**Background**

A consumer toy brand wants a radio-controlled stunt car for children from 8 years, sold first in North America. The car changes its stance as it plays: it stands tall and narrow, drops low and wide when it spins on the spot, and rises again as it drives on. A contract maker will develop and build it. The brand supplies the transmitter and the charger from its present range.

**Goals**

- Standing tall, the car is at least 180 mm high; dropped, at most 135 mm.
- The driver makes it drop by a spin. It is fully up again within 5 m of driving.
- The car body stays level in every stance.
- It reaches 1.5 m/s and plays for 15 minutes on a charge.
- The wheels and the body light up, and it plays an engine sound and music.

**Constraints**

- 50,000 cars a year.
- At most 200 mm long, 440 mm wide in its widest stance, and 1.2 kg with its battery.
- It bears 50 N down on the roof in any stance, and 25 N against the front bumper.
- Hard indoor floors, with dust and hair.
- No gap may close on a child's finger as the stance changes. The battery is reached only with a tool.
- The transmitter has two channels at 27 MHz, one stick for each side of the car, forward and back. There is no spare channel.
- The charger takes a removable 4.8 V pack of four AA nickel cells.
- Price from the factory: 15 US dollars for the car without transmitter and charger.
- The maker has a tool room, plastics moulding, painting, pad printing, ultrasonic welding, board assembly and packing lines. Outside suppliers offer die casting, stamping, springs, turned and headed parts, rubber, sheet forming, motors and cartons.

**Design reasoning**

**What makes the car drop and rise**

The two sticks already drive the two sides, so nothing on the transmitter is left to command a change of stance. A third motor with its own logic could do it unasked, but it adds a gearbox and a drive stage to a 15-dollar car. I let the spin do the work. The heavy drive units sit at the ends of swinging legs: a spin throws them out and the body sinks between them. Springs draw them in again once the tyres roll.

The stances set the leg. At 98 mm between hinges, swinging from plumb to 80 degrees, the hips move from 122.5 to 41.5 mm above the floor. The car above the hips adds 79 mm, so the height goes from about 201 to 120 mm.

**Keeping pods and body upright**

One hinged leg a side would let the pod tip over. Each side therefore has two slim legs at the ends of the car and a thick arm between them, which together form a parallelogram. The arm's hinges lie 12 mm further out and 15 mm higher than the legs'. Both offsets are needed. With only the 15 mm, leg and arm would fall into one line when plumb and lose control of the pod. With only the 12 mm, their lines would be 2 mm apart at 80 degrees. With both, they stay 12 mm apart when tall and 17 mm when spread.

The left and right sides could still swing unequally and roll the body. Toothed sectors on the rear legs, module 2 with a 20 mm pitch radius, mesh across the 40 mm between the hips and tie the sides together.

**How strong the springs may be**

A torsion spring sits round each arm's hip pin: 1.3 mm wire, 11.2 mm mean diameter, 8 coils. Its rate is 206,000 × 1.3⁴ / (64 × 11.2 × 8) = 103 N mm per radian. Wound 60 degrees in the tall stance, it gives 0.11 N m there and 0.25 N m spread.

I reckon 0.4 kg for the body with its share of the legs. Its moment on each side is 0.4 × 9.8 / 2 × 0.098 × sin θ, or 0.19 N m at 80 degrees. The spring beats it everywhere, by least near 58 degrees, where 0.05 N m is left. That lifts the car only while the tyres roll; at rest their grip keeps the stance.

More preload would spoil the drop. A pod with its wheels is about 0.26 kg, centred some 67 mm from the car's middle. To beat the spring it must pull 0.11 / 0.098 = 1.1 N, which takes a spin of 8 rad/s.

**One motor for two wheels**

A motor in each wheel would double the motors and their wiring. I use one size 280 can motor a pod, lying across it. The can is 24.2 mm wide and stands in the 36 mm between the 68 mm tyres, so the gear case stays 22 mm thick. Spur gears lead from the middle to both axles, so front and rear wheels turn the same way.

The spin settles the ratio. Dragging four tyres sideways takes 0.8 × 9.8 × 0.052 = 0.41 N m, at a friction of 0.8. The motor gives 7.9 mN m at stall, on the 2.5 A that pack and wires pass. Through 23 to 1 and four meshes at 73 % in all, that is 0.13 N m a pod, or 3.9 N at the floor, and 2 × 3.9 × 0.084 = 0.65 N m of turning moment. At 15 to 1 it would be 0.43 N m, and the car would barely turn. At 35 to 1 the wheels would idle at 1.4 m/s, too slow. At 23 to 1 they idle at 2.2 m/s.

The gears are acetal and nylon in turn, which run together quietly in grease. Steel axles run in bought 4 × 7 × 3 mm bronze bushes, 18 mm apart. With 50 N on one end of the roof, two wheels carry up to 30 N each, 21 mm outside the outer bush. That bush sees 30 × 39.3 / 18.3 = 64 N, or 5.4 MPa.

**Light in a turning wheel**

A lamp fixed to the pod would light only the hub's inner end. Cells in the hubs would need four more doors. So a ring board with lamps turns inside each hub and shines through windows into a clear TPU tyre. Two bronze wipers feed its slip rings, behind a ring on the case that reaches 1 mm into the hub against dust and hair.

Each pod needs four wires, two for the motor and two for the lamps. They run inside the hollow arm and pass close to both hinge pins, so their length hardly changes, with slack in the flank.

**Pieces and tools**

At 50,000 a year, hard moulds pay for nearly everything. A formed sheet body would be cheaper to tool, but it has no screw posts and no crisp seams. Structure and trim are ABS, mostly with 1.6 to 2 mm walls and about 1 degree of draft. Legs, arms, pods and engines are split into halves, which makes them hollow and lets wires and gears be laid in. Apart from a small wire entry, the pod cases are symmetrical from front to rear, so the right case is the left one turned round and needs no second mould. Most trim pegs on. Colour is in the plastic where it can be, and only the silver pieces are sprayed. Hinge pins, gear pins and axles are steel.

**Battery, board and plugs**

The 4.8 V pack lies low in the chassis, behind a door with one captive M3 screw in a brass insert. I choose 700 mAh nickel-cadmium cells for their high current. One receiver board above the pack carries the radio, both motor bridges and the sound. Pod and flank lamp leads have 2.5 mm plugs; the front lead and the speaker have 2 mm plugs, which don't fit the others. A music switch can thus never land on a motor's supply.

**Putting it together**

The pods are built and tried first, each on its own lead. Arm and legs are pinned to them, and each side is hung on the chassis whole. The springs then hold both sides on their tall stops, which lets the sectors go on by their marks. Covers, deck and shell follow. For service, two screws from below free the shell and four free the deck, and all plugs on the board are then in reach.

**Check against the brief**

- Height: met, 201 mm tall (at least 180) and 120 mm dropped (at most 135).
- Drop by a spin: to be tested. On a floor with a friction of 0.8 the motors reach about 10 rad/s against the 8 needed, a thin margin. If it falls short, the springs' preload must come down, within the 0.05 N m that the rise can spare.
- Rise within 5 m: to be tested; I estimate 3.5 m.
- Level body: met by the linkage, apart from play in hinges and teeth. The teeth's 0.48 mm lets the spread body roll by up to 0.4 degrees; what the hinges add is to be measured.
- Speed: 1.7 m/s at four fifths of idle; to be tested.
- Play time: about 1 A a motor and 0.4 A for the rest give 0.7 / 2.4 h = 17 minutes; to be tested.
- Light and sound: met, with lamp boards in all wheels, at the front and on both flanks, and a speaker for engine sound and music.
- Length: met, 176.5 mm of 200 from the mock winch to the rear tyres. Width: met, 397 mm of 440 spread.
- Mass: met by estimate, 1.0 kg of 1.2.
- Roof load: missed between the two end stances, the rest to be tested. Each side carries 27 N with the body's weight. Spread, the arm's neck sees 27 × 96.5 / 144 mm³ = 18 MPa if its own stop takes that side's load, or the rear leg 27 × 90 / 93 mm³ = 26 MPa if the sector's stop does; ABS yields near 40 MPa, but neither sum counts the notches, so arm and leg must be load-tested on their stops. Tall, the wheels stand 64 mm outside the legs' pins and the arm only 12 mm, so the arm is pushed with 27 × 64 / 12 = 144 N. Between these stances the car can sink under the load, and the thin roof is unproven. At 60 degrees each pod is pushed out with 27 × tan 60° = 47 N, against 28 N from grip and spring. That misses "any stance", though the low stops then take the load; before release the brand must accept it, or the car needs a lock, likely with a drive of its own.
- Bumper load: to be tested. Pushed in the middle, the two studs behind it see 0.6 MPa; pushed at a tip, the horns at its ends see 25 × 22 / 24.5 mm³ = 22 MPa.
- Dust and hair: to be tested.
- Finger gaps: missed. The hip slots leave under 4 mm beside the arm, but the gap between arm and mock engine closes to about 2 mm. A spread car that is picked up snaps shut with some 0.46 J a side: 0.25 J from the spring and 0.26 × 9.8 × 0.081 = 0.21 J from the falling pod. Before release all forks must grow, throats included, within the 21 mm a side that the width limit leaves, until a finger fits between the tall arm and legs and the pod with all its trim. Under the roof load that raises the arm's 144 N to as much as 191 N, and the tilt on its fork from 144 × 0.008 = 1.2 N m to 191 × 0.029 = 5.5 N m, which its screws must be tested for. The corner between arm and tub also shuts when tall and needs a guard that keeps fingers out in every stance, still to be worked out. The model still has the short forks, and neither this guard nor a lock for the roof load.
- Battery behind a tool, and transmitter: met. Charger: met in voltage and cells; the brand must still confirm that the pack's plug fits it. Cadmium cells can't be sold in toys in the European Union; a metal hydride pack would be needed there.
- Toy safety and radio rules in North America: to be tested, in the United States to ASTM F963 and FCC part 15; Canada and Mexico have rules of their own.
- Price: not costed; this must be done against the 15 dollars before release. The passive change of stance, one motor a pod and the shared pod moulds serve it; a driven lock for the roof load would count against it.

design.py (build123d, millimetres) builds the pieces and their assembly, and ends with product, the parts list, where each made piece names the folder of its shop programs. Its other words: bodies: what moves as one, the first standing still; joins: how the copies of a body hold; joints: a tree, each at 0 in the pose drawn; stops: copies that meet at the end of a range; loops: pins that close a linkage; couples: gears, screws, belts and cables; rolls: how it runs on the floor; springs: their two ends; cables: drawn only; order: each copy with the way it comes from, and how far; show: about six seconds of the product at work; along: threaded on before the wire is fixed; bends: pressed aside as the other moves; yearly: how many are made in a year; spec: the ratings, loads, sizes and flows of such a product; drives: what moves each axis. Part 1 of 4:

FILE: design.py
import math
from functools import cache

from build123d import *


# ---- Mouldings and fasteners
WALL, DRAFT, PIN_DRAFT = 1.6, 1.0, 0.6
PILOT, CLEAR, WELL, BOSS = 2.0, 2.9, 5.4, 5.6  # for 2.6 tapping screws
SMALL_PILOT, SMALL_CLEAR, SMALL_WELL, SMALL_BOSS = 1.8, 2.6, 4.8, 4.8  # for 2.3 tapping screws
WELL_BOSS, SEAT = 7.8, 2.0  # the wall round a sunk screw, and the floor under its head
PEG, PEG_HOLE = 2.3, 2.4
PIN, PIN_BORE, PIN_SEAT, PIN_FIT = 3.0, 3.2, 3.02, 2.97  # hinge pins: plain to ISO 2338 at the hips, headed at the ankles
LEAD_IN, BLIND_LEAD_IN = 0.4, 0.6  # of bores, and of those that are closed over their pins unseen

# ---- Linkage: on each side two slim legs and a thick arm make a parallelogram
LEG, POSE = 98, 34  # hinge to hinge; degrees from plumb as drawn
TALL, SPREAD = 0, 80  # the ends of travel
HIP_X, LEG_Y = 20, 50
ARM_OUT, ARM_UP = 12, 15  # the arm's hinges from the legs' hinges
ANKLE_Z, FORK_REACH = 24.5, 20
HIP_Z = ANKLE_Z + LEG * math.cos(math.radians(POSE))
ANKLE_X = HIP_X + LEG * math.sin(math.radians(POSE))
ARM_X = HIP_X + ARM_OUT

# ---- Wheel: z along the axle, from the hub's inner face
TYRE_R, TYRE_WALL, TREAD, LUGS, BEAD_GRIP = 34, 2.8, 1.1, 14, 0.9
WHEEL_W, WHEEL_GAP, AXLE_Y = 38, 2, 52
HUB_R, HUB_FLANGE_R, HUB_FLANGE, DISH_Z = 20.8, 24.5, 1.5, 17
HUB_WINDOWS, HUB_KEYS, KEY_W = 6, 3, 3
HOOK_H, HOOK_W = 0.9, 6  # hold the tyre's inner bead against the flange
DUST_RING = (17.4, 18.7, 1)  # radii, and how far it reaches into the hub
BUSH_BORE, BUSH_D, BUSH_L, BUSH_TIGHT, BUSH_BOSS = 4, 7, 3, 0.06, 10.4  # ISO 2795
AXLE_PLAY, AXLE_BORE, AXLE_TIGHT, AXLE_GRIP, AXLE_FROM, AXLE_L = 0.06, 4.4, 0.04, 7, -9, 42
AXLE_D = BUSH_BORE - AXLE_PLAY  # before plating; runs in the ISO 2795 bushes
COLLAR_D, COLLAR_Z = 6.4, (2.2, 4.0)  # the axle gear's stop, which also keeps the axle in the pod
ANVIL_D = 3.2  # a hole behind each axle, for the press that puts on the hub
AXLE_TIP_D, AXLE_TIP_L = 3.7, 8.5  # stepped, so that the hub's knurl passes through the bush
AXLE_KNURLS = ((4.5, 11), (34, 41))  # under the gear and under the hub
DISC_D, DISC_HOLE, DISC_T, DISC_Z, DISC_SCREW, DISC_SCREW_HOLE = 37.6, 10, 1.0, 3.5, 15.8, 2.5  # the wheel's lamp board
RINGS, RING_W = (11.2, 7.4), 2.8  # its slip rings, plus and minus
WIPER_T, WIPER_W, WIPER_TAIL = 0.15, 2.4, 4.6
WIPERS = ((6.2, 10.5), (7.2, -6.9))  # their screws from the axle, toward the pod's middle and up

# ---- Pod: x along it, y up from the axles, z outward from the seam
POD_HALF, POD_WALL, POD_EDGE, NOSE_R = 11, 2, 4, 24
POD_TOP, POD_BELLY = 33, -26
POD_X = ANKLE_X + FORK_REACH + POD_HALF
POD_IN = POD_HALF - POD_WALL
ANKLE_V = ANKLE_Z - TYRE_R
POD_SCREWS = [(s * x, y) for s in (-1, 1) for x, y in ((65.5, 13.5), (39, -20))]
ENGINE_LUGS, ENGINE_LUG_T, ENGINE_LUG_SEAT = [(-26.5, 25.5), (26.5, 25.5)], 1.5, 3.2
FORK_HALF, FORK_GAP, FORK_LUGS, LUG_H, LUG_HALF = 9, 6.3, (17, -8.5), 5, 3.6
PLINTH_H = 2.4  # the rim that locates a leg fork
ARM_FORK_REACH, ARM_FORK_V, ARM_FORK_HEEL, ARM_FORK_EAR = FORK_REACH - ARM_OUT, ANKLE_V + ARM_UP, 14, 3
ARM_FORK_HOLES, ARM_FORK_SPIGOTS, SPIGOT_D = [(-14, 3.5), (14, 3.5)], [(-6, -9), (6, -9)], 3.6  # from its pin
FORK_SCREWS = [(s * LEG_Y, ANKLE_V + v) for s in (-1, 1) for v in FORK_LUGS]
ARM_FORK_SCREWS = [(x, ARM_FORK_V + y) for x, y in ARM_FORK_HOLES]
COVER_SCREWS, COVER_END = [(-19.5, 15.6), (19.5, 15.6)], 46.8
MANIFOLD_X, MANIFOLD_PEGS = 19.4, (22, 27)
SUMP_PEGS = [(-16, 22), (16, 22)]
EXHAUST_PEG, CAP_TILT = 57, 5
EXHAUST_D, EXHAUST_SIDE, EXHAUST_TAIL, EXHAUST_PLAY = 4.4, 13.6, 32.4, 0.15  # its pipes: from the seam, and the outer one's height
EXHAUST_RUN = [(-44, 14.5), (-24, 9)]  # the inner one's last straight
GROOVE_HALF, GROOVE_DEEP, GROOVE_ENDS = 3, 1.6, {1: 26, -1: 11}  # the lead lies in it, over the top and down the inner face
WIRE_FENCE, WIRE_CLIPS, CLIP_GAP = 18.8, [(31, 16.5, 55), (36.6, 3, 10)], 1.7  # x, y and degrees of each pair of posts

# ---- Gear train, 23 to 1: module, teeth, profile shift, from z, to z
PINION = (0.5, 10, 0.3, 4.0, 8.0)
FIRST_BIG, FIRST_SMALL = (0.5, 36, -0.3, 4.2, 7.2), (0.6, 12, 0.3, 0.4, 4.2)
SECOND_BIG, SECOND_SMALL = (0.6, 36, -0.3, 0.7, 3.5), (0.8, 16, 0.1, -4.4, 0.7)
IDLER, AXLE_GEAR = (0.8, 42, -0.1, -4.2, 0), (0.8, 34, 0.1, -4.2, 0)
FIRST_HUB, SECOND_HUB, IDLER_HUB, AXLE_HUB = (0.4, 7.7), (-4.4, 4.3), (-4.8, 0.8), (-4.8, COLLAR_Z[0])
BACKLASH, END_PLAY, GEAR_PIN, GEAR_BORE, GEAR_PIN_FROM, GEAR_PIN_L = 0.12, 0.2, 2, 2.14, -8, 18
FIRST_PIN_FROM, MOTOR_PLAY, PINION_GRIP = -5, 0.1, 0.06


def apart(a, b):
    return a[0] * (a[1] + b[1]) / 2


SECOND_AT = (0, -11.5)
FIRST_AT = (0, SECOND_AT[1] + apart(FIRST_SMALL, SECOND_BIG))
MOTOR_AT = (0, FIRST_AT[1] + apart(PINION, FIRST_BIG) - MOTOR_PLAY / 2)
SPAN, NEAR, FAR = math.hypot(AXLE_Y, SECOND_AT[1]), apart(SECOND_SMALL, IDLER), apart(IDLER, AXLE_GEAR)
IDLER_WAY = math.atan2(-SECOND_AT[1], AXLE_Y) + math.acos((NEAR**2 + SPAN**2 - FAR**2) / (2 * NEAR * SPAN))
IDLERS_AT = [(s * NEAR * math.cos(IDLER_WAY), SECOND_AT[1] + NEAR * math.sin(IDLER_WAY)) for s in (-1, 1)]
AXLES_AT = [(-AXLE_Y, 0), (AXLE_Y, 0)]
RATIO = FIRST_BIG[1] / PINION[1] * SECOND_BIG[1] / FIRST_SMALL[1] * AXLE_GEAR[1] / SECOND_SMALL[1]
MOTOR_D, MOTOR_FLATS, MOTOR_L, MOTOR_BOSS, MOTOR_SHAFT, MOTOR_TAG = 24.2, 18.3, 30.5, 6.2, 2, 8  # size 280 can

# ---- Legs and arm: x outward, y up from the hip, z forward
LEG_ROOT_R, LEG_HALF, LEG_WAIST, HOSE_SPAN = 7.5, 6, 51, 34
SECTOR, SECTOR_HUB, SECTOR_SLEEVE, SECTOR_STOP = (2, 20, 0, 4.7, 12.7), 14, 9.6, 3  # z from the leg's face
SECTOR_PEG, SECTOR_PEG_R, SECTOR_PEG_L, SECTOR_PEG_WAYS = 3, 4.6, 3.2, (30, 150, 225, 315)  # uneven, so that it fits one way only
LEG_SEAT = 1.4  # under the screw's head
ARM_HALF, NECK_HALF, NECK_IN, ARM_BACK, ARM_END_R = 9, 6, -6.3, 2.5, 5.5
DRUM_R, HEEL_L = 8.8, 8.8  # the drum fills the hood's slot in every pose, and the heel stops the spread arm inside the hood
NECK_RAMP, NECK_GUSSET = 10, (4, 18)  # from the arm's shoulder: up the neck, and down its room at the seam and at the floor
SLEEVE_D, SLEEVE_END, ARM_WIRE_WAY, ARM_BOSS, ARM_SPIGOT = 8.8, 18.8, 3.2, 7.6, 5.5
ARM_SCREWS, ARM_TRIM_X, ARM_TRIM_PEGS, RAIL_PEGS = [(-16.1, -56.5), (-15.5, -74)], -9, (-52.5, -66), (-36.5, -79)
ARM_HOSE_AT = (-11.5, -41.5, 100)  # x, y, degrees
SPRING_WIRE, SPRING_R, SPRING_PITCH, SPRING_COILS = 1.3, 5.6, 1.35, 8
SPRING_TAILS, SPRING_LEAD, SPRING_PRELOAD, SPRING_POST = (11, 12), 26, 60, 3.4  # 0.11 N m tall, 0.25 spread
HOSE_L, HOSE_D, HOSE_PEGS = 15, 4.4, 8

# ---- Chassis: z up from the hips
TUB_HALF, TUB_END, TUB_RIM, TUB_STEP, KEEL_END, TUB_FLOOR = 25.7, 56, 41, 11.5, 37.5, -12
TUB_SIDE = 2.2  # the walls that carry the hip lugs and the flanks
DECK_TOP = TUB_RIM + WALL
BAY_FRONT, BAY_ROOF = -20, 20.5
DOOR_SCREW, DOOR_TABS, DOOR_TONGUE = (0, -24.6), (-18, 18), 5
DOOR_CUP, DOOR_SEAT, DOOR_SCREW_L, DOOR_THREAD, DOOR_WAIST = 3.4, 1.2, 8, 3, 2.2  # the captive M3 screw draws back into the cup
INSERT_D, INSERT_L, KEEPER_D, KEEPER_T = 4, 4, 6, 0.5  # its brass nut and its retaining washer
SWITCH_X, SWITCH_Y, SWITCH_W, SWITCH_H, SWITCH_TAG = 12, -29.5, 8.5, 8.5, 2.5
SWITCHES = [(SWITCH_X, SWITCH_Y, -23), (-SWITCH_X, SWITCH_Y, TUB_FLOOR)]  # power and music: x, y, underside
CLAMP_Z = TUB_FLOOR + WALL + SWITCH_H
DECK_SCREWS = [(s * 19.5, t * 49) for s in (-1, 1) for t in (-1, 1)]
SHELL_SCREWS = [(0, -46), (0, 46)]
BOARD_W, BOARD_L, BOARD_T, BOARD_AT = 44, 52, 1.2, (0, 15, 25.4)
BOARD_SCREWS = [(-18, -4), (18, -4), (-10, 17.5)]
# Headers for the left and right pod, the front, the speaker, the left and right flank lamp: poles, place, degrees, JST series
HEADERS = [(4, (9.6, -15), 90, "XH"), (4, (-9.6, -15), 90, "XH"), (4, (0, -1), 0, "PH"), (2, (0, 13.5), 0, "PH"), (2, (-17.6, 21), 270, "XH"), (2, (-17.6, 12.4), 270, "XH")]
COIL_AT, COIL_H = (13, 21), 10  # the radio's tuning coil
POLE, HEADER_H, PLUG_H = {"XH": 2.5, "PH": 2}, {"XH": 7, "PH": 6}, {"XH": 9.8, "PH": 8}  # JST XH and PH, which don't mate with each other
SUPPLY_PADS, AERIAL_PAD, LAMP_PADS = [(-2.3, -23.4), (2.3, -23.4)], (-3.6, 23.5), [(-1.8, -2), (1.8, -2)]
PACK, PACK_AT = (29, 51, 29), (0, 7.5, -10.3)  # four AA cells, two by two
LEAD_HOLE, SOCKET_AT = (17.5, -15), (18.3, -4, TUB_FLOOR + WALL + 4)  # the socket lies beside the pack, on its lead
SPEAKER_D, SPEAKER_H, SPEAKER_Y = 27, 5, 8
HIP_SCREWS = [(-22, 15.5), (22, 15.5)]
YOKE_FACE, YOKE_SCREWS, YOKE_HALF = 43.7, [(-8, -2), (8, -2)], 32
HIP_FACE, TRIM_PEGS = 64.5, [(-7.5, -2), (7.5, -2)]
BOX_BACK, BOX_FACE, BOX_WALL = 58.8, 71.2, 2  # the case round the sectors at the rear, whose belly hangs a little below the keel
STUD_COLLAR, STUD_PLAY = 7.6, 0.15  # locate yokes and covers on the tub's studs
BUMPER_SCREW, BUMPER_BASE, BUMPER_Z = 12.4, 62, (30, 37.5)  # front and rear
TURBINE_X, TURBINE_Z, TURBINE_R, TURBINE_FROM, TURBINE_TO = 34.5, 31, 9.3, -30, 48
FLANK_SCREWS, FLANK_BOSS_END = [(-25, TURBINE_Z), (33, TURBINE_Z)], 31.5
HOOD_HALF, HOOD_OUT, HOOD_FLOOR, HOOD_SLOT, HOOD_TRIM_Y, HOOD_TRIM_Z = 24.5, 42, 4, 10, 16.3, 13
HOOD_SLOT_TOP, HOOD_STUD = 19.2, (11, ARM_X)
LAMP_BOARD, FLANK_LENS, FLANK_LENS_Y, BEZEL_X = (19, 8, 1.0), (39, 11.4), 5, 44
FRONT_LENS, FRONT_LENS_Z = (23.4, 13), 11
SIDE_PIPE_AT, SIDE_PIPE_PEGS = (-41, 18.6), (-8, 8)
ARCHES, ARCH_R, ARCH_Z, DAMPER_X = (-38, 43), 12, 5, 28.3
TAIL_HOSE_AT = (41.8, TURBINE_Z + TURBINE_R + 0.55, 35.6)  # on the turbine's band
SIDE_WIRE_HOLE, NOSE_WIRE_HOLE = (0, 34), (0, -52.2)  # in the tub's sides and under its front
LENS_WALL, LENS_SEAT = 1.1, 0.5


# ---- Sketches
def outline(points, r=0):
    """A polygon, its corners rounded by r."""
    area = sum(a[0] * b[1] - a[1] * b[0] for a, b in zip(points, points[1:] + points[:1]))
    with BuildSketch() as sketch:
        Polygon(*(points if area > 0 else points[::-1]), align=None)
        if r:
            fillet(sketch.vertices(), r)
    return sketch.face()


def oblong(x0, x1, y0, y1, r=0):
    return outline([(x0, y0), (x1, y0), (x1, y1), (x0, y1)], r)


def centred(at, w, h, r=0):
    return oblong(at[0] - w / 2, at[0] + w / 2, at[1] - h / 2, at[1] + h / 2, r)


def discs(places, d):
    with BuildSketch() as sketch:
        Circle(d / 2)
    return [sketch.face().moved(Pos(*at[:2])) for at in places]


def hull(*circles):
    """The belt round circles (x, y, r) that are listed anticlockwise."""
    ways = [math.atan2(b[1] - a[1], b[0] - a[0]) - math.acos((a[2] - b[2]) / math.dist(a[:2], b[:2])) for a, b in zip(circles, circles[1:] + circles[:1])]
    on = lambda c, way: (c[0] + c[2] * math.cos(way), c[1] + c[2] * math.sin(way))
    with BuildSketch() as sketch:
        with BuildLine():
            for k, c in enumerate(circles):
                ThreePointArc(on(c, ways[k - 1]), on(c, ways[k - 1] + (ways[k] - ways[k - 1]) % math.tau / 2), on(c, ways[k]))
                Line(on(c, ways[k]), on(circles[(k + 1) % len(circles)], ways[k]))
        make_face()
    return sketch.face()


def bar(a, b, w):
    return hull((*a, w / 2), (*b, w / 2))


def polar(r, degrees):
    return r * math.cos(math.radians(degrees)), r * math.sin(math.radians(degrees))


def lean(height, taper=DRAFT):
    """How far a drafted wall leans over that height."""
    return height * math.tan(math.radians(taper))


# ---- Features
def drawn(face, z0, z1, edge=0, taper=DRAFT, ridge=None):
    """A sketch drawn from z0 to z1, narrowing by the draft; its far edges, or those along the ridge, are rounded."""
    with BuildPart() as feature:
        extrude(face, amount=abs(z1 - z0), dir=(0, 0, 1))
        if taper:
            draft(feature.faces().sort_by(Axis.Z)[1:-1], Plane.XY, taper)
        if edge:
            rim = feature.faces().sort_by(Axis.Z)[-1].edges()
            fillet(rim.filter_by(ridge) if ridge else rim, edge)
    solid = feature.solid()
    return (solid if z1 > z0 else solid.mirror(Plane.XY)).moved(Pos(0, 0, z0))


def pad(faces, z0, z1, edge=0, taper=DRAFT, ridge=None, mode=Mode.ADD):
    add([drawn(f, z0, z1, edge, taper, ridge) for f in (faces if isinstance(faces, list) else [faces])], mode=mode)


def pocket(faces, z0, z1, edge=0, taper=DRAFT, ridge=None):
    pad(faces, z0, z1, edge, taper, ridge, Mode.SUBTRACT)


def pegs(places, z0, z1, d=PEG):
    pad(discs(places, d), z0, z1, edge=0.4, taper=0)


def holes(places, d, z0, z1):
    pocket(discs(places, d), z0, z1, taper=0)


def relief(z0, rows):
    """Raised details on a face at z0: (sketch, top, edge radius)."""
    add([drawn(face, z0, top, edge) for face, top, edge in rows])


def turned(profile, at=(0, 0, 0), way=(0, 0, 1), r=0):
    """A profile of (radius, length) turned about the line from a point along a direction."""
    with BuildPart() as feature:
        with BuildSketch(Plane.XZ) as sketch:
            Polygon(*profile, align=None)
            if r:
                fillet([v for v in sketch.vertices() if v.X > 0], r)
        revolve(axis=Axis.Z)
    way = Vector(way).normalized()
    return feature.solid().moved(Plane(at, x_dir=(1, 0, 0) if abs(way.Z) > 0.99 else way.cross(Vector(0, 0, 1)), z_dir=way).location)


def rod(at, way, d, length, taper=0):
    return turned([(0, 0), (d / 2, 0), (d / 2 - lean(length, taper), length), (0, length)], at, way)


def pipe(points, d, bend):
    """A round bar along straights and bends."""
    with BuildPart() as feature:
        with BuildLine() as path:
            FilletPolyline(*points, radius=bend)
        line = path.wire()
        with BuildSketch(Plane(line @ 0, z_dir=line % 0)):
            Circle(d / 2)
        sweep(path=line)
    return feature.solid()


def other_hand(shape, plane=Plane.YZ):
    with BuildPart() as part:
        add(shape.mirror(plane))
    return part.part


def teeth(gear, first=0, count=None):
    """Involute teeth of 20 degrees, the first at that angle; with a count, a sector of them."""
    module, number, shift = gear[:3]
    pitch, angle = module * number / 2, math.radians(20)
    base, tip, root = pitch * math.cos(angle), pitch + module * (0.95 + shift), pitch - module * (1.25 - shift)
    involute = lambda a: math.tan(a) - a
    thick = module * (math.pi / 2 + 2 * shift * math.tan(angle) - BACKLASH)
    half = lambda r: math.degrees(thick / (2 * pitch) + involute(angle) - involute(math.acos(min(base / r, 1))))
    start, step = max(base, root), 360 / number
    flank = (start, (start + tip) / 2, tip)
    with BuildSketch() as sketch:
        with BuildLine():
            edges, corners = [], []
            for k in range(count or number):
                at = first + k * step
                for s in (-1, 1):
                    edges.append(Edge.make_three_point_arc(*(polar(r, at + s * half(r)) for r in flank)))
                    if root < start:
                        edges.append(Edge.make_line(polar(root, at + s * half(start)), polar(start, at + s * half(start))))
                edges.append(Edge.make_line(polar(tip, at - half(tip)), polar(tip, at + half(tip))))
                corners += [polar(root, at - half(start)), polar(root, at + half(start))]
            corners += [(0, 0), (0, 0), corners[0]] if count else corners[:1]
            add(edges + [Edge.make_line(a, b) for a, b in zip(corners[1::2], corners[2::2])])
        make_face()
    return sketch.face()


def toothed(gear):
    extrude(teeth(gear).moved(Pos(0, 0, gear[3])), amount=gear[4] - gear[3], dir=(0, 0, 1))


def groove(r0, r1, z0, z1):
    """A ring cored out from z0 to z1."""
    side = lean(abs(z1 - z0), 2)
    add(turned([(r0, z0), (r1, z0), (r1 - side, z1), (r0 + side, z1)]), mode=Mode.SUBTRACT)


def bore(d, z0, z1, lead=0.3):
    """A bore through a hub, with a lead-in at both ends."""
    r = d / 2
    add(turned([(0, z0), (r + lead, z0), (r, z0 + lead), (r, z1 - lead), (r + lead, z1), (0, z1)]), mode=Mode.SUBTRACT)


def sockets(places, d, z0, z1, lead=0.3):
    """Blind holes from z0 to z1, with a lead-in."""
    r, depth = d / 2, abs(z1 - z0)
    side = lean(depth / 2, PIN_DRAFT) if depth > 4.5 else 0  # deep ones have draft
    add([turned([(0, 0), (r + side + lead, 0), (r + side, lead), (r - side, depth), (0, depth)], (*at, z0), (0, 0, z1 - z0)) for at in places], mode=Mode.SUBTRACT)


def bearings(places, d, z0, z1, leads=(0, 0)):
    """Long bores that open with the draft from their size at z1 toward z0, with those lead-ins at z0 and z1."""
    r, depth, (first, last) = d / 2, abs(z1 - z0), leads
    wide = r + lean(depth, PIN_DRAFT)
    profile = dict.fromkeys([(0, 0), (wide + first, 0), (wide, first), (r, depth - last), (r + last, depth), (0, depth)])
    add([turned(list(profile), (*at, z0), (0, 0, z1 - z0)) for at in places], mode=Mode.SUBTRACT)


# ---- Pod
BUSH_FACES = (POD_HALF + WHEEL_GAP + 0.3, AXLE_HUB[0] - END_PLAY)  # outer and inner
GEAR_SEATS = [([FIRST_AT], FIRST_HUB, FIRST_PIN_FROM), ([SECOND_AT], SECOND_HUB, GEAR_PIN_FROM), (IDLERS_AT, IDLER_HUB, GEAR_PIN_FROM)]
WIPERS_AT = [(s, (s * (AXLE_Y - x), y)) for s in (-1, 1) for x, y in WIPERS]
CAP_TAB, CAP_TAB_HALF = 3, 2  # half the width and half the thickness of the nose cap's tab


def pod_outline(inset=0):
    nose, corner = NOSE_R - inset, 8 - inset
    return hull((-AXLE_Y, 0, nose), (-28, POD_BELLY + 8, corner), (28, POD_BELLY + 8, corner), (AXLE_Y, 0, nose), (40, POD_TOP - 8, corner), (-40, POD_TOP - 8, corner))


def pod_band(a, b, gap):
    """A strip along the seam, broken that far to each side of the lead's groove."""
    with BuildSketch() as sketch:
        add(pod_outline(a))
        add([pod_outline(b), centred((0, POD_TOP), 2 * gap, 8)], mode=Mode.SUBTRACT)
    return sketch.face()


def lead_groove(side, wall=0):
    """The groove for the lead in one half of the case, or the bed that much larger which carries it."""
    half, deep = GROOVE_HALF + wall, GROOVE_DEEP + wall
    with BuildPart() as strip:
        pad(oblong(-half, half, GROOVE_ENDS[side] - wall, POD_TOP + 1), side * POD_HALF, 0)
        pocket(pod_outline(deep), 0, side * (POD_HALF - deep), POD_EDGE - wall)
    return strip.part


def cap_place(end):
    return Pos(end * AXLE_Y, 0) * Rot(0, 90 - 90 * end, 0) * Rot(0, 0, -CAP_TILT)


def pod_notches(side):
    """Notches in the rim for the engine's lugs, the nose caps' tabs and the exhaust's peg."""
    pocket([oblong(x - 3.7, x + 3.7, POD_TOP - 3, POD_TOP + 1) for x, _ in ENGINE_LUGS], -side * 2, side * (ENGINE_LUG_T + 0.1))
    tab = drawn(oblong(NOSE_R - 3, NOSE_R + 1, -CAP_TAB - 0.15, CAP_TAB + 0.15), -CAP_TAB_HALF - 0.1, CAP_TAB_HALF + 0.1, taper=0)
    add([tab.moved(cap_place(end)) for end in (-1, 1)], mode=Mode.SUBTRACT)
    for end in (-1, 1):
        add(rod((end * EXHAUST_PEG, 20, 0), (0, 1, 0), PEG_HOLE, 8), mode=Mode.SUBTRACT)
        pocket(centred((end * EXHAUST_PEG, 24), PEG_HOLE, 8), 0, -side * 2, taper=0)


def motor_outline(play=0):
    with BuildSketch() as sketch:
        Circle(MOTOR_D / 2 + play)
        Rectangle(2 * MOTOR_D, MOTOR_FLATS + 2 * play, mode=Mode.INTERSECT)
    return sketch.face()


def make_outer_case():
    posts = [(end * (x + dx), y + dy) for end in (-1, 1) for x, y, way in WIRE_CLIPS for dx, dy in (polar(s * (CLIP_GAP + PEG) / 2, way) for s in (-1, 1))]
    with BuildPart() as part:
        pad(pod_outline(), 0, POD_HALF, POD_EDGE)
        with BuildPart(mode=Mode.SUBTRACT):  # the room, less its bosses
            pad(pod_outline(POD_WALL), 0, POD_IN, POD_EDGE - POD_WALL)
            pocket(discs(POD_SCREWS, WELL_BOSS - 0.4), POD_IN, 0)
            pocket(discs(ENGINE_LUGS, WELL_BOSS + 0.2), POD_IN, ENGINE_LUG_T)
            for places, hub, _ in GEAR_SEATS:
                pocket(discs(places, 5.2), POD_IN, hub[1] + END_PLAY)
            pocket(discs(AXLES_AT, 8), POD_IN, COLLAR_Z[1] + END_PLAY)
            pocket(discs(COVER_SCREWS, BOSS) + discs([at for _, at in WIPERS_AT], SMALL_BOSS), POD_IN, 4.2)
            pocket(centred((0, WIRE_FENCE), 2 * COVER_SCREWS[1][0], 1.4), POD_IN, 2)  # keeps the lamp wires off the pinion
            pocket(discs(posts, PEG), POD_IN, 3.4, edge=0.6)  # and these off the idlers
            add(lead_groove(1, WALL), mode=Mode.SUBTRACT)
        pad(pod_band(1.1, POD_WALL, GROOVE_HALF + WALL), 0, -1.2, taper=0)  # lip
        add(lead_groove(1), mode=Mode.SUBTRACT)
        pocket(oblong(0.5 - GROOVE_HALF, 0, POD_TOP - 5, POD_TOP), 0, 3)  # lets the lamp wires into the groove
        pod_notches(1)
        pad(discs(AXLES_AT, BUSH_BOSS), POD_HALF, BUSH_FACES[0])
        pad(discs(AXLES_AT, 2 * DUST_RING[1]), POD_HALF, POD_HALF + WHEEL_GAP + DUST_RING[2])
        with BuildPart(mode=Mode.SUBTRACT):  # the wipers' room, inside the dust ring
            pad(discs(AXLES_AT, 2 * DUST_RING[0]), POD_HALF + WHEEL_GAP + DUST_RING[2], POD_HALF)
            pocket(discs(AXLES_AT, BUSH_BOSS), POD_HALF, BUSH_FACES[0])
        with BuildPart():  # the motor's cradle, and the boss of the first gear's pin
            pad([motor_outline(1.5).moved(Pos(*MOTOR_AT)), *discs([FIRST_AT], 4.6)], POD_HALF, POD_HALF + 3, taper=0)
            pocket(motor_outline(0.15).moved(Pos(*MOTOR_AT)), POD_HALF, POD_HALF + 3, taper=0)
            pocket(centred((0, MOTOR_AT[1] + MOTOR_FLATS / 2), 9, 5), POD_HALF, POD_HALF + 3, taper=0)
        sockets(POD_SCREWS, PILOT, 0, POD_IN)
        pocket(discs(ENGINE_LUGS, WELL + 0.2), POD_HALF, ENGINE_LUG_SEAT)
        holes(ENGINE_LUGS, CLEAR, 0, ENGINE_LUG_SEAT)
        for places, hub, start in GEAR_SEATS:
            bearings(places, GEAR_PIN + 0.02, hub[1] + END_PLAY, start + GEAR_PIN_L + 0.05, (LEAD_IN, 0))
        bearings(AXLES_AT, AXLE_BORE, COLLAR_Z[1] + END_PLAY, BUSH_FACES[0])
        sockets(AXLES_AT, BUSH_D - BUSH_TIGHT, BUSH_FACES[0], BUSH_FACES[0] - BUSH_L)
        sockets([MOTOR_AT], MOTOR_BOSS + MOTOR_PLAY, POD_HALF, POD_IN)
        sockets(COVER_SCREWS, PILOT, POD_HALF, 4)
        sockets([at for _, at in WIPERS_AT], SMALL_PILOT, POD_HALF, 4, lead=0.15)
        holes([(s * MANIFOLD_X, y) for s in (-1, 1) for y in MANIFOLD_PEGS], PEG_HOLE, 5, POD_HALF)
        pocket([centred((x - s * WIPER_TAIL, y), 1.2, WIPER_W + 0.4) for s, (x, y) in WIPERS_AT], POD_HALF, 8, taper=0)
    return part.part


def make_inner_case():
    foot = lambda play: [oblong(s * (LEG_Y - FORK_HALF - play), s * (LEG_Y + FORK_HALF + play), ANKLE_V - FORK_END_R - play, ANKLE_V + FORK_TOP + play) for s in (-1, 1)]
    with BuildPart() as part:
        pad(pod_outline(), 0, -POD_HALF, POD_EDGE)
        with BuildPart():  # the plinths of the leg forks
            pad(foot(0.1 + WALL), -POD_HALF, -POD_HALF - PLINTH_H, edge=0.5)
            pocket(foot(0.1) + [centred((s * LEG_Y, ANKLE_V), 2 * LUG_HALF + 0.3, 40) for s in (-1, 1)], -POD_HALF - PLINTH_H, -POD_HALF)
        with BuildPart(mode=Mode.SUBTRACT):  # the room, less its bosses
            pad(pod_outline(POD_WALL), 0, -POD_IN, POD_EDGE - POD_WALL)
            pocket(discs(POD_SCREWS, WELL_BOSS + 0.2), -POD_IN, 0)
            pocket(discs(ENGINE_LUGS, BOSS + 0.4), -POD_IN, -ENGINE_LUG_T)
            for places, hub, _ in GEAR_SEATS:
                pocket(discs(places, 5.2), -POD_IN, hub[0] - END_PLAY)
            pocket(discs(AXLES_AT, BUSH_BOSS), -POD_IN, BUSH_FACES[1])
            pocket(discs(FORK_SCREWS + ARM_FORK_SCREWS, SMALL_BOSS) + [bar(at, axle, 3.6) for at, axle in zip(FORK_SCREWS[::2], AXLES_AT)], -POD_IN, -5.2)
            add(lead_groove(-1, WALL), mode=Mode.SUBTRACT)
        pocket(pod_band(1.0, POD_WALL + 0.15, GROOVE_HALF + WALL - 0.3), 0, -1.3, taper=0)  # rebate
        add(lead_groove(-1), mode=Mode.SUBTRACT)
        pod_notches(-1)
        pocket(discs(POD_SCREWS, WELL + 0.2), -POD_HALF, -SEAT)
        holes(POD_SCREWS, CLEAR, 0, -5)
        sockets(ENGINE_LUGS, PILOT, -ENGINE_LUG_T, -POD_IN)
        for places, hub, start in GEAR_SEATS:
            bearings(places, GEAR_PIN + 0.02, hub[0] - END_PLAY, start - 0.2, (BLIND_LEAD_IN, 0))
        holes(AXLES_AT, BUSH_BORE + 1.2, BUSH_FACES[1], AXLE_FROM - 0.5)
        holes(AXLES_AT, ANVIL_D, AXLE_FROM, -POD_HALF)
        sockets(AXLES_AT, BUSH_D - BUSH_TIGHT, BUSH_FACES[1], BUSH_FACES[1] - BUSH_L)
        sockets(FORK_SCREWS + ARM_FORK_SCREWS, SMALL_PILOT, -POD_HALF, -5)
        sockets([(x, ARM_FORK_V + y) for x, y in ARM_FORK_SPIGOTS], SPIGOT_D + 0.1, -POD_HALF, -POD_IN)
        holes(SUMP_PEGS, PEG_HOLE, -POD_HALF, -8)
    return part.part


COVER_BASE, COVER_TIP = (16, -13, POD_TOP), (15, -12, 27)  # half width, bottom, top
COVER_RIBS = (-7, -2, 3, 8, 13, 18)


def cover_body(inset):
    with BuildPart() as body:
        for (half, low, high), z in ((COVER_BASE, POD_HALF), (COVER_TIP, COVER_END - inset)):
            with BuildSketch(Plane.XY.offset(z)):
                add(oblong(inset - half, half - inset, low + inset, high - inset, 5 - inset))
        loft()
        fillet(body.faces().sort_by(Axis.Z)[-1].edges(), 4 - inset)
    return body.part


def make_motor_cover():
    with BuildPart() as part:
        add(cover_body(0))
        pad([bar((x, y), (x * 0.75, y), 7) for x, y in COVER_SCREWS], POD_HALF, POD_HALF + SEAT)
        add(cover_body(POD_WALL), mode=Mode.SUBTRACT)
        relief(COVER_END - 0.8, [(bar((-9.5, y), (9.5, y), 2.6), COVER_END + 1.6, 0.9) for y in COVER_RIBS])
        pad(discs([MOTOR_AT], 10), COVER_END - POD_WALL, POD_HALF + MOTOR_L + 0.05)  # holds the motor down
        pocket(discs([MOTOR_AT], MOTOR_BOSS + 0.6), POD_HALF + MOTOR_L, COVER_END - POD_WALL)
        holes(COVER_SCREWS, CLEAR, POD_HALF, POD_HALF + SEAT)
    return part.part


def make_motor():
    """The can with its bearing bosses and two solder tags; its front face is at z = 0."""
    with BuildPart() as part:
        pad(motor_outline(), 0, MOTOR_L, taper=0)
        pad(discs([(0, 0)], MOTOR_BOSS), -1.7, MOTOR_L + 1.8, taper=0)
        pad([centred((s * MOTOR_TAG, 3), 2, 0.4) for s in (-1, 1)], MOTOR_L, MOTOR_L + 2.6, taper=0)
        holes([(0, 0)], MOTOR_SHAFT + 0.06, -2, MOTOR_L + 1)
    return part.part


def shaft_outline(d):
    """The motor's shaft end, with its flat."""
    with BuildSketch() as sketch:
        Circle(d / 2)
        add(oblong(d / 2 - 0.4, d, -d, d), mode=Mode.SUBTRACT)
    return sketch.face()


def make_motor_rotor():
    with BuildPart() as part:
        pad(discs([(0, 0)], MOTOR_SHAFT), PINION[4] - POD_HALF, MOTOR_L + 0.9, taper=0)
        pad(shaft_outline(MOTOR_SHAFT), PINION[3] - POD_HALF, PINION[4] - POD_HALF, taper=0)
    return part.part


def make_pinion():
    with BuildPart() as part:
        toothed(PINION)
        pocket(shaft_outline(MOTOR_SHAFT - PINION_GRIP), PINION[3], PINION[4], taper=0)
        add(turned([(0, 0), (MOTOR_SHAFT / 2 + 0.25, 0), (0, MOTOR_SHAFT / 2 + 0.25)], (0, 0, PINION[4]), (0, 0, -1)), mode=Mode.SUBTRACT)  # lead-in
    return part.part


def make_first_gear():
    with BuildPart() as part:
        toothed(FIRST_BIG)
        toothed(FIRST_SMALL)
        pad(discs([(0, 0)], 4.6), FIRST_BIG[4], FIRST_HUB[1])
        groove(2.6, 6.6, FIRST_BIG[4], FIRST_BIG[4] - 1.4)
        bore(GEAR_BORE, *FIRST_HUB)
    return part.part


def make_second_gear():
    with BuildPart() as part:
        toothed(SECOND_BIG)
        toothed(SECOND_SMALL)
        pad(discs([(0, 0)], 4.6), SECOND_BIG[4], SECOND_HUB[1])
        groove(2.6, 8.2, SECOND_BIG[4], SECOND_BIG[4] - 1.4)
        groove(2.5, 4.1, SECOND_SMALL[3], SECOND_SMALL[4])
        bearings([(0, 0)], GEAR_BORE, *SECOND_HUB)
    return part.part


def webbed_gear(gear, hub, hub_d, bore_d):
    rim = gear[0] * (gear[1] / 2 - 1.25) - 2
    with BuildPart() as part:
        toothed(gear)
        pad(discs([(0, 0)], hub_d), gear[4], hub[1])
        pad(discs([(0, 0)], hub_d), gear[3], hub[0])
        groove(hub_d / 2 + 0.2, rim, gear[4], gear[4] - 1.3)
        groove(hub_d / 2 + 0.2, rim, gear[3], gear[3] + 1.3)
        bore(bore_d, *hub)
    return part.part


def make_idler():
    return webbed_gear(IDLER, IDLER_HUB, 5, GEAR_BORE)


def make_axle_gear():
    return webbed_gear(AXLE_GEAR, AXLE_HUB, 8, AXLE_D - AXLE_TIGHT)


AXLE_PROFILE = [(0, 0), (AXLE_D / 2 - 0.4, 0), (AXLE_D / 2, 0.6),
                *((d / 2, COLLAR_Z[k] - AXLE_FROM) for d, k in ((AXLE_D, 0), (COLLAR_D, 0), (COLLAR_D, 1), (AXLE_D, 1))), (AXLE_D / 2, AXLE_L - AXLE_TIP_L - 0.3),
                (AXLE_TIP_D / 2, AXLE_L - AXLE_TIP_L), (AXLE_TIP_D / 2, AXLE_L - 0.6), (AXLE_TIP_D / 2 - 0.4, AXLE_L), (0, AXLE_L)]


def make_axle():
    with BuildPart() as part:
        add(turned(AXLE_PROFILE))
    return part.part


def make_bush():
    with BuildPart() as part:
        add(turned([(0, 0), (BUSH_D / 2 - 0.2, 0), (BUSH_D / 2, 0.2), (BUSH_D / 2, BUSH_L - 0.2), (BUSH_D / 2 - 0.2, BUSH_L), (0, BUSH_L)]))
        bore(BUSH_BORE, 0, BUSH_L, lead=0.2)
    return part.part


CAP_ARC, CAP_HALF, CAP_RIBS = 42, 7, (-36, -15, 6)


def make_nose_cap():
    """About the axle, pointing along x."""
    section = [(NOSE_R + 0.03, 0), (NOSE_R + 0.12, -CAP_HALF), (NOSE_R + 1.1, -CAP_HALF), (NOSE_R + 1.8, -3.4), (NOSE_R + 1.9, -1.2), (NOSE_R + 2.3, -0.9), (NOSE_R + 2.35, 0)]
    band = [(NOSE_R + 0.6, 0), (NOSE_R + 0.6, -CAP_HALF), (NOSE_R + 1.7, -CAP_HALF), (NOSE_R + 2.5, -3.4), (NOSE_R + 2.7, 0)]
    with BuildPart() as part:
        for points, start, arc in [(section, -CAP_ARC, 2 * CAP_ARC)] + [(band, a - 1.6, 3.2) for a in CAP_RIBS]:
            with BuildSketch(Plane.XZ.rotated((0, 0, start))):
                add(outline(points + [(r, -z) for r, z in points[-2:0:-1]]))
            revolve(axis=Axis.Z, revolution_arc=arc)
        with BuildSketch(Plane.YZ):  # it narrows toward its top
            add([outline([(4, s * (CAP_HALF + 0.2)), (19, s * 4.6), (19, s * 9), (4, s * 9)]) for s in (-1, 1)])
        extrude(amount=30, mode=Mode.SUBTRACT)
        tab = [(NOSE_R + 1, CAP_TAB), (NOSE_R - 2.5, CAP_TAB), (NOSE_R - 2.9, CAP_TAB + 1.4), (NOSE_R - 4.4, CAP_TAB + 1.4)]
        pad(outline(tab + [(x, -y) for x, y in tab[::-1]]), -CAP_TAB_HALF, CAP_TAB_HALF, taper=0)
    return part.part


# ---- Mock engine, in the pod's frame: outline, half width, edge radius
ENGINE_FOOT = POD_TOP + 0.2
ENGINE_BLOCKS = [
    ([(-57, ENGINE_FOOT), (-38, ENGINE_FOOT), (-38, 49), (-48, 48), (-54, 44.5)], 10.5, 2.2),
    ([(-44, ENGINE_FOOT), (-9, ENGINE_FOOT), (-9, 54), (-36, 54), (-44, 47)], 7.5, 3),
    ([(-17, 36.5), (-11, 36.5), (-11, 57), (-17, 57)], 14.2, 2),
    ([(-15, ENGINE_FOOT), (33, ENGINE_FOOT), (33, 55), (-15, 55)], 9, 1.8),
    ([(-14.5, 49), (25, 49), (25, 59.5), (-14.5, 59.5)], 12.2, 3.4),
    ([(28, ENGINE_FOOT), (42, ENGINE_FOOT), (51, 37), (51, 49), (36, 57), (28, 57)], 12, 2.5),
    ([(-6, 55), (22, 55), (22, 63.5), (-6, 63.5)], 4.6, 2.6)]
ENGINE_SCREWS, ENGINE_HOSE = [(-25, 44), (17, 41)], (-15, 57)  # the hose's foot
ENGINE_KNOB = (-28, 52.6, 4.2)
ARCH_HOSE_R, ARCH_HOSE_D = 6, 5.2


def inset_outline(points, inset):
    with BuildSketch() as sketch:
        add(outline(points))
        offset(amount=-inset, kind=Kind.INTERSECTION)
    return sketch.face()


def engine_half(sunk):
    """Along +z. One half takes the heads of the two screws, the other their threads."""
    with BuildPart() as part:
        add([drawn(outline(points), 0, half, edge) for points, half, edge in ENGINE_BLOCKS])
        relief(0, [(oblong(-58.5, -39, ENGINE_FOOT + 0.8, 36), 12.2, 0.6), (oblong(-57.5, -39, 37, 38.6), 11.6, 0.4)]
               + [(oblong(x, x + 2, 53, 60.7), 12.6, 0.6) for x in range(-7, 23, 5)]
               + [(outline([(x, 44), (x + 1.6, 44), (x + 1.6, 57.2 - (x - 34.4) * 0.53), (x, 57.2 - (x - 36) * 0.53)]), 13, 0.4) for x in (37, 41, 45)]
               + [(oblong(29.5, 33, 42, 59), 13.6, 1), (oblong(-44.5, -41.5, 40, 51), 9.4, 0.8), (oblong(-33.5, -31.5, 39, 55), 8.6, 0.6)])
        relief(6.5, [(bar((3, 47), (3, 39), 3.8), 12.2, 1.5), (bar((3, 39), (8, 35.4), 3.6), 10.9, 1.4), (bar((9.5, 47), (9.5, 40), 3.2), 10.8, 1.3)]
               + [(discs([at], d)[0], top, 0.7) for at, d, top in (((3, 47), 6, 12.8), ((24, 46), 6, 13.8), ((-20.5, 50), 5.4, 11.2), ((-35, 42), 4.2, 11.4), ((-47, 42), 4, 12))])
        add([turned([(0, 0), (2.4, 0), (2.3, 3.6), (1.6, 3.9), (1.5, 4.7), (0, 5)], ENGINE_KNOB, (0, 1, 0)),
             turned([(0, 0), (2.6, 0), (2.6, 3), (3.9, 3.3), (3.9, 4.8), (2.8, 5.1), (2.4, 6.4), (0, 6.8)], (17, 60.5, 0), (0, 1, 0)),
             turned([(0, 0), (2.2, 0.2), (2.2, 9.8), (0, 10)], (0, 63, 0), (1, 0, 0)),
             turned([(0, 0), (3.2, 0.3), (3.2, 4), (0, 4)], (-41, 51, 0), (1, 0, 0))])
        pocket(oblong(-70, 70, 20, 80), 0, -6, taper=0)
        with BuildPart(mode=Mode.SUBTRACT):  # the room, less its bosses
            add([drawn(inset_outline(points, WALL), 0, half - WALL, max(edge - WALL, 0)) for points, half, edge in ENGINE_BLOCKS])
            pad(oblong(-15, -9, 50.7, 55.2), 0, 10.5)
            pocket(discs(ENGINE_SCREWS, WELL_BOSS if sunk else BOSS), 9, 0)
        pad([bar((x, y), (x, POD_TOP - 1.8), 7) for x, y in ENGINE_LUGS], 0, ENGINE_LUG_T, taper=0)
        holes(ENGINE_LUGS, CLEAR, 0, ENGINE_LUG_T)
        if sunk:
            pocket(discs(ENGINE_SCREWS, WELL + 0.2), 12, SEAT)
            holes(ENGINE_SCREWS, CLEAR, 0, SEAT)
        else:
            sockets(ENGINE_SCREWS, PILOT, 0, 6.6)
        add(rod((*ENGINE_HOSE, 0), (0, -1, 0), PEG_HOLE, 3), mode=Mode.SUBTRACT)
        add(rod((*ENGINE_HOSE, 0), (0, 1, 0), ARCH_HOSE_D + 1.2, 4), mode=Mode.SUBTRACT)
    return part.part


def make_engine_left():
    return engine_half(False)


def make_engine_right():
    return other_hand(engine_half(True), Plane.XY)


def make_arch_hose():
    """A ribbed quarter bend that rises along y from its peg and turns toward x."""
    core, rise = ARCH_HOSE_D - 0.9, 0.5
    with BuildPart() as part:
        add(pipe([(0, 0, 0), (0, ARCH_HOSE_R + rise, 0), (ARCH_HOSE_R + 2.8, ARCH_HOSE_R + rise, 0)], core, ARCH_HOSE_R))
        rib = [(0, -0.6), (core / 2 - 0.2, -0.6), (ARCH_HOSE_D / 2, -0.25), (ARCH_HOSE_D / 2, 0.25), (core / 2 - 0.2, 0.6), (0, 0.6)]
        add([turned(rib, (ARCH_HOSE_R - polar(ARCH_HOSE_R, a)[0], rise + polar(ARCH_HOSE_R, a)[1], 0), (*polar(1, 90 - a), 0)) for a in (6, 26, 46, 66, 86)])
        add(rod((0, 0, 0), (0, -1, 0), PEG, 2.6))
    return part.part


def make_trim_hose():
    """A ribbed half-round hose along x, on two pegs."""
    half = (HOSE_L - HOSE_D) / 2
    with BuildPart() as part:
        pad(bar((-half, 0), (half, 0), HOSE_D - 0.6), 0, 2.8, edge=1.6)
        add([drawn(centred((x, 0), 1.1, HOSE_D), 0, 3.2, 1.9, ridge=Axis.X) for x in (-4.4, -2.2, 0, 2.2, 4.4)])
        pegs([(-HOSE_PEGS / 2, 0), (HOSE_PEGS / 2, 0)], 0, -2)
    return part.part


MANIFOLD_WEB, MANIFOLD_HOSE = 1.2, (9, 35.6, -17)  # half thickness; the hose's x, y, degrees


def hose_pegs(at):
    return [(at[0] + polar(s * HOSE_PEGS / 2, at[2])[0], at[1] + polar(s * HOSE_PEGS / 2, at[2])[1]) for s in (-1, 1)]


def make_manifold():
    """x outward from the pod's outer face, y up from the axles."""
    with BuildPart() as part:
        pad(outline([(0, 19.5), (17, 21), (21, 25), (20.5, 33.5), (2, 41), (0, 41)]), -MANIFOLD_WEB, MANIFOLD_WEB, taper=0)
        pipes = [bar((2.4, 29), (17, 28), 4), bar((2.4, 22.5), (15.5, 23.5), 4), bar((19, 25), (19, 31.5), 4.6), bar((20, 27), (29, 23.5), 3.8), discs([(29, 23.8)], 5.4)[0]]
        for side in (-1, 1):
            pad(pipes, 0, side * 2.2, edge=1.7)
        add([rod((0, y, 0), (-1, 0, 0), PEG, 2.6) for y in MANIFOLD_PEGS])
        holes(hose_pegs(MANIFOLD_HOSE), PEG_HOLE, -2, 2)
        pocket(bar((-2, EXHAUST_TAIL), (EXHAUST_SIDE - POD_HALF, EXHAUST_TAIL), PEG + 2 * EXHAUST_PLAY), -3, 3, taper=0)  # holds the outer pipe's tail
    return part.part


SUMP_HOSE, SUMP_SEAT = (-24, 26.6, 20), 2.1

def make_sump_left():
    """Sump, starter and oil filter on the pod's inner face: x rearward, y up from the axles, down z from the face."""
    with BuildPart() as part:
        pad(outline([(-45, 18), (-30, 15), (-8, 13.5), (-6, 20), (6, 20), (8, 13.5), (26, 15), (34, 24), (34, 32), (-45, 32)], 1), 0, -1.2, taper=0)
        relief(0, [(bar((-41, 22.5), (-41, 26), 6.6), -4.4, 2.6), (bar((-40.5, 28), (-37, 31), 2.6), -3, 1), (oblong(-32, -24, 16.5, 21), -4.2, 1.6),
                      (discs([(-19, 18)], 6.4)[0], -4.4, 1), (oblong(-14, -8, 16, 29), -4.2, 1.2), (oblong(-8.5, 25, 20.6, 23), -2.3, 0.8),
                      (oblong(10, 25, 15.6, 18.4), -3.8, 0.9), (bar((29, 22), (30.5, 29), 4.4), -4.4, 1.7), (discs([(21, 27.5)], 5.4)[0], -4.2, 1)]
               + [(oblong(x, x + 2, 24.5, 31), -2.3, 0.6) for x in range(-5, 16, 4)] + [(bar(*hose_pegs(SUMP_HOSE), 5), -SUMP_SEAT, 0.3)])
        pipe_top = EXHAUST_SIDE - POD_HALF + EXHAUST_D / 2 + EXHAUST_PLAY
        pad(oblong(-37.4, -33, 7.4, 19, 0.8), 0, -pipe_top - 1.3, edge=0.6)  # a saddle over the inner pipe's tail
        pocket(bar(*EXHAUST_RUN, EXHAUST_D + 3 * EXHAUST_PLAY), 0, -pipe_top, edge=2)
        pegs(SUMP_PEGS, 0, 2.4)
        holes(hose_pegs(SUMP_HOSE), PEG_HOLE, 0, -SUMP_SEAT)
    return part.part


def make_sump_right():
    return other_hand(make_sump_left())


EXHAUST_BEND, EXHAUST_FOOT, EXHAUST_STUB = 4, 28.2, 5.6
EXHAUST_PATHS = [[(-54.5, -1.6, 30.6), (-67.5, -2.8, 23.2), (-64, -11, 24.6), (-43, -13, 31), (-23.8, -EXHAUST_SIDE, EXHAUST_TAIL)],
                 [(-54.5, 1.6, 30.6), (-67.5, 2.8, 23.2), (-63.5, EXHAUST_SIDE, 22), *((x, EXHAUST_SIDE, z) for x, z in EXHAUST_RUN)]]


def make_exhaust_left():
    """Two pipes from the engine's nose round the pod: x rearward, y inward, z up from the axles."""
    with BuildPart() as part:
        add([pipe(path, EXHAUST_D, EXHAUST_BEND) for path in EXHAUST_PATHS])
        with Locations([path[-1] for path in EXHAUST_PATHS]):
            Sphere(EXHAUST_D / 2 + 0.1)
        pad(oblong(-58.4, -52, -4.4, 4.4, 1), EXHAUST_FOOT, ENGINE_FOOT - 0.05)
        pegs([(-EXHAUST_PEG, 0)], 30, 21.5)  # kept in the case by the engine's foot
        add(rod(EXHAUST_PATHS[0][-1], (1, 0, 0), PEG, EXHAUST_STUB))  # into the manifold
    return part.part


def make_exhaust_right():
    return other_hand(make_exhaust_left())


# ---- Forks: x toward the pod, y up, z along the pin
FORK_END_R, FORK_TOP, FORK_THROAT = 5, 13.5, 8.5


def make_fork():
    cheek = hull((0, 0, FORK_END_R), (FORK_REACH + 3, -FORK_END_R + 1, 1), (FORK_REACH + 3, FORK_TOP - 1, 1), (11, FORK_TOP - 2, 2))
    panel = outline([(5.5, -2.6), (17.6, -2.6), (17.6, 10.2), (10.5, 9.6), (5.5, 4.6)])
    with BuildPart() as part:
        for side in (-1, 1):
            pad(cheek, 0, side * FORK_HALF, edge=0.6)
            with BuildPart(mode=Mode.SUBTRACT):
                pad(panel, side * FORK_HALF, side * (FORK_HALF - 0.6), taper=0)
                pocket([bar((9, -0.5), (15.5, 7.5), 1.1), bar((9, 7), (15.5, -0.5), 1.1)], side * FORK_HALF, side * (FORK_HALF - 0.6), taper=0)
            pad(discs([(0, 0)], 8), side * FORK_HALF, side * (FORK_HALF + 0.6))
            pad([oblong(FORK_REACH - LUG_H, FORK_REACH + 2, v - LUG_HALF, v + LUG_HALF) for v in FORK_LUGS], 0, side * LUG_HALF, edge=0.6)
        pocket(oblong(FORK_REACH, FORK_REACH + 9, -20, 30), -12, 12, taper=0)
        add(fork_hollows(), mode=Mode.SUBTRACT)
        bore(PIN_FIT, -FORK_HALF - 0.6, FORK_HALF + 0.6, LEAD_IN)
    return part.part


def fork_hollows():
    """The gap for the leg and the screw wells, then the hollow toward the pod and the screw holes."""
    gap = drawn(centred((0, 4), 2 * FORK_GAP + 0.3, 30), 0, FORK_THROAT + 6, taper=0.6).moved(Pos(-6, 0, 0) * Rot(0, 90, 0))
    wells = [rod((FORK_REACH - LUG_H, v, 0), (1, 0, 0), SMALL_WELL, LUG_H - 2.6) for v in FORK_LUGS]
    hollow = drawn(oblong(-FORK_GAP - 0.3, FORK_GAP + 0.3, -FORK_END_R + 2, FORK_TOP - 3), 0, FORK_REACH - FORK_THROAT - 2).moved(Pos(FORK_REACH, 0, 0) * Rot(0, -90, 0))
    return [gap, *wells, hollow, *(rod((FORK_REACH, v, 0), (-1, 0, 0), SMALL_CLEAR, 3) for v in FORK_LUGS)]


def arm_fork_bores():
    """The pin's hole in each cheek, with its lead-in, and the way that it leads out."""
    r, start = PIN_FIT / 2, 5
    face = FORK_HALF - start
    return [(turned([(0, 0), (r, 0), (r, face - LEAD_IN), (r + LEAD_IN, face), (r + LEAD_IN, 40), (0, 40)], (s * start, 0, -ARM_FORK_REACH), (s, 0, 0)), (s, 0, 0)) for s in (-1, 1)]


def make_arm_fork():
    """x along the pin, y up, down z from the pod's face. The arm pushes it down: spigots take the shear, screws and heel the tilt."""
    half, (x, y) = FORK_HALF + 0.8, ARM_FORK_HOLES[1]
    with BuildPart() as cheeks:
        pad([oblong(s * FORK_GAP, s * FORK_HALF, -ARM_FORK_HEEL, 6) for s in (-1, 1)], -1, -ARM_FORK_REACH - 5, taper=0.5)
        with BuildSketch(Plane.YZ):
            add(hull((0, -ARM_FORK_REACH, 4.8), (4.3, -1, 1), (1.6 - ARM_FORK_HEEL, -1.6, 1)))
        extrude(amount=half, both=True, mode=Mode.INTERSECT)
    with BuildPart() as part:
        pad(oblong(-half, half, -ARM_FORK_HEEL, 6, 1), 0, -2.2)
        pocket(centred((0, 6), 2 * GROOVE_HALF + 1, 8, 1), -2.2, 0)  # room for the lead
        ear = drawn(hull((FORK_GAP + 1.5, -7, 1), (x, y, 3.6), (FORK_GAP + 1.5, 5.4, 1)), 0, -ARM_FORK_EAR)
        add([cheeks.part, ear, ear.mirror(Plane.YZ)])
        pegs(ARM_FORK_SPIGOTS, 0, POD_WALL, SPIGOT_D)
        holes(ARM_FORK_HOLES, SMALL_CLEAR, 0, -ARM_FORK_EAR)
        add([hole for hole, _ in arm_fork_bores()], mode=Mode.SUBTRACT)
    return part.part


ANKLE_PIN_L, ANKLE_KNURL = 19, (-3, -0.3)
ANKLE_PIN_PROFILE = [(0, -ANKLE_PIN_L), (1.1, -ANKLE_PIN_L), (PIN / 2, 0.6 - ANKLE_PIN_L), (PIN / 2, 0), (2.5, 0), (2.5, 0.6), (2, 1.1), (0.9, 1.1), (0.5, 0.6), (0, 0.6)]


def make_ankle_pin():
    with BuildPart() as part:
        add(turned(ANKLE_PIN_PROFILE))
    return part.part


# ---- Wheel
TYRE_MID, SHOULDER_R = (HUB_FLANGE + WHEEL_W) / 2, 8
TREAD_HOOK, TREAD_TIP = [(4.4, 3.4), (4.4, 0.4), (7.4, 0.4), (7.4, -1.6), (1.9, -1.6), (1.9, 2.6)], [(-2.8, 15.6), (-6, 15.6)]  # round the tyre, across it


def tyre_body(inset, inner_r):
    """The crowned ring of the tyre, that much inside its skin, about its middle plane."""
    half, crown = WHEEL_W - TYRE_MID - inset, TYRE_R - TREAD - inset
    with BuildPart() as body:
        with BuildSketch(Plane.XZ) as sketch:
            with BuildLine():
                Polyline((crown - 1.6, half), (inner_r, half), (inner_r, -half), (crown - 1.6, -half))
                ThreePointArc((crown - 1.6, -half), (crown, 0), (crown - 1.6, half))
            make_face()
            fillet(sketch.vertices().group_by(Axis.X)[-1], SHOULDER_R - inset)
        revolve(axis=Axis.Z)
    return body.part


def make_tyre():
    with BuildPart() as lug:
        with BuildSketch(Plane.YZ.offset(26)):
            with BuildLine():
                Polyline(*TREAD_HOOK)
                SagittaArc(TREAD_HOOK[0], TREAD_TIP[0], 0.8)
                Line(*TREAD_TIP)
                SagittaArc(TREAD_HOOK[-1], TREAD_TIP[1], 0.8)
            make_face()
        extrude(amount=8)
        add(tyre_body(-TREAD, 10), mode=Mode.INTERSECT)
        add(tyre_body(0.6, 10), mode=Mode.SUBTRACT)
    left, right = lug.solid(), lug.solid().mirror(Plane.XY)
    half = WHEEL_W - TYRE_MID
    with BuildPart() as part:
        add(tyre_body(0, 10))
        add([one.moved(Rot(0, 0, (k + shift) * 360 / LUGS)) for one, shift in ((left, 0), (right, 0.5)) for k in range(LUGS)])
        add(tyre_body(TYRE_WALL, 9), mode=Mode.SUBTRACT)
        pocket(discs([(0, 0)], 2 * HUB_R - BEAD_GRIP), -half, half)  # both beads are stretched onto the hub's cone
        add([drawn(centred((HUB_R, 0), 2.6, KEY_W + 0.2), -half, TYRE_WALL + 0.4 - half, taper=0).moved(Rot(0, 0, k * 360 / HUB_KEYS)) for k in range(HUB_KEYS)], mode=Mode.SUBTRACT)
    return part.part


DISC_SCREWS = [(-DISC_SCREW, 0), (DISC_SCREW, 0)]


def hub_windows():
    window = drawn(oblong(HUB_R - 3, HUB_R + 1.2, -4.5, 4.5), 0, DISH_Z - WALL - 1)
    return [window.moved(Rot(0, 0, (k + 0.5) * 360 / HUB_WINDOWS)) for k in range(HUB_WINDOWS)]


HOOK_Z, HOOK_WAYS = HUB_FLANGE + TYRE_WALL + 0.2, [(k + 0.5) * 360 / HUB_KEYS for k in range(HUB_KEYS)]


def hook_windows():
    """The openings in the flange under the hooks."""
    window = drawn(centred((HUB_R + 0.5, 0), 2, HOOK_W + 1), 0, HOOK_Z)
    return [window.moved(Rot(0, 0, way)) for way in HOOK_WAYS]
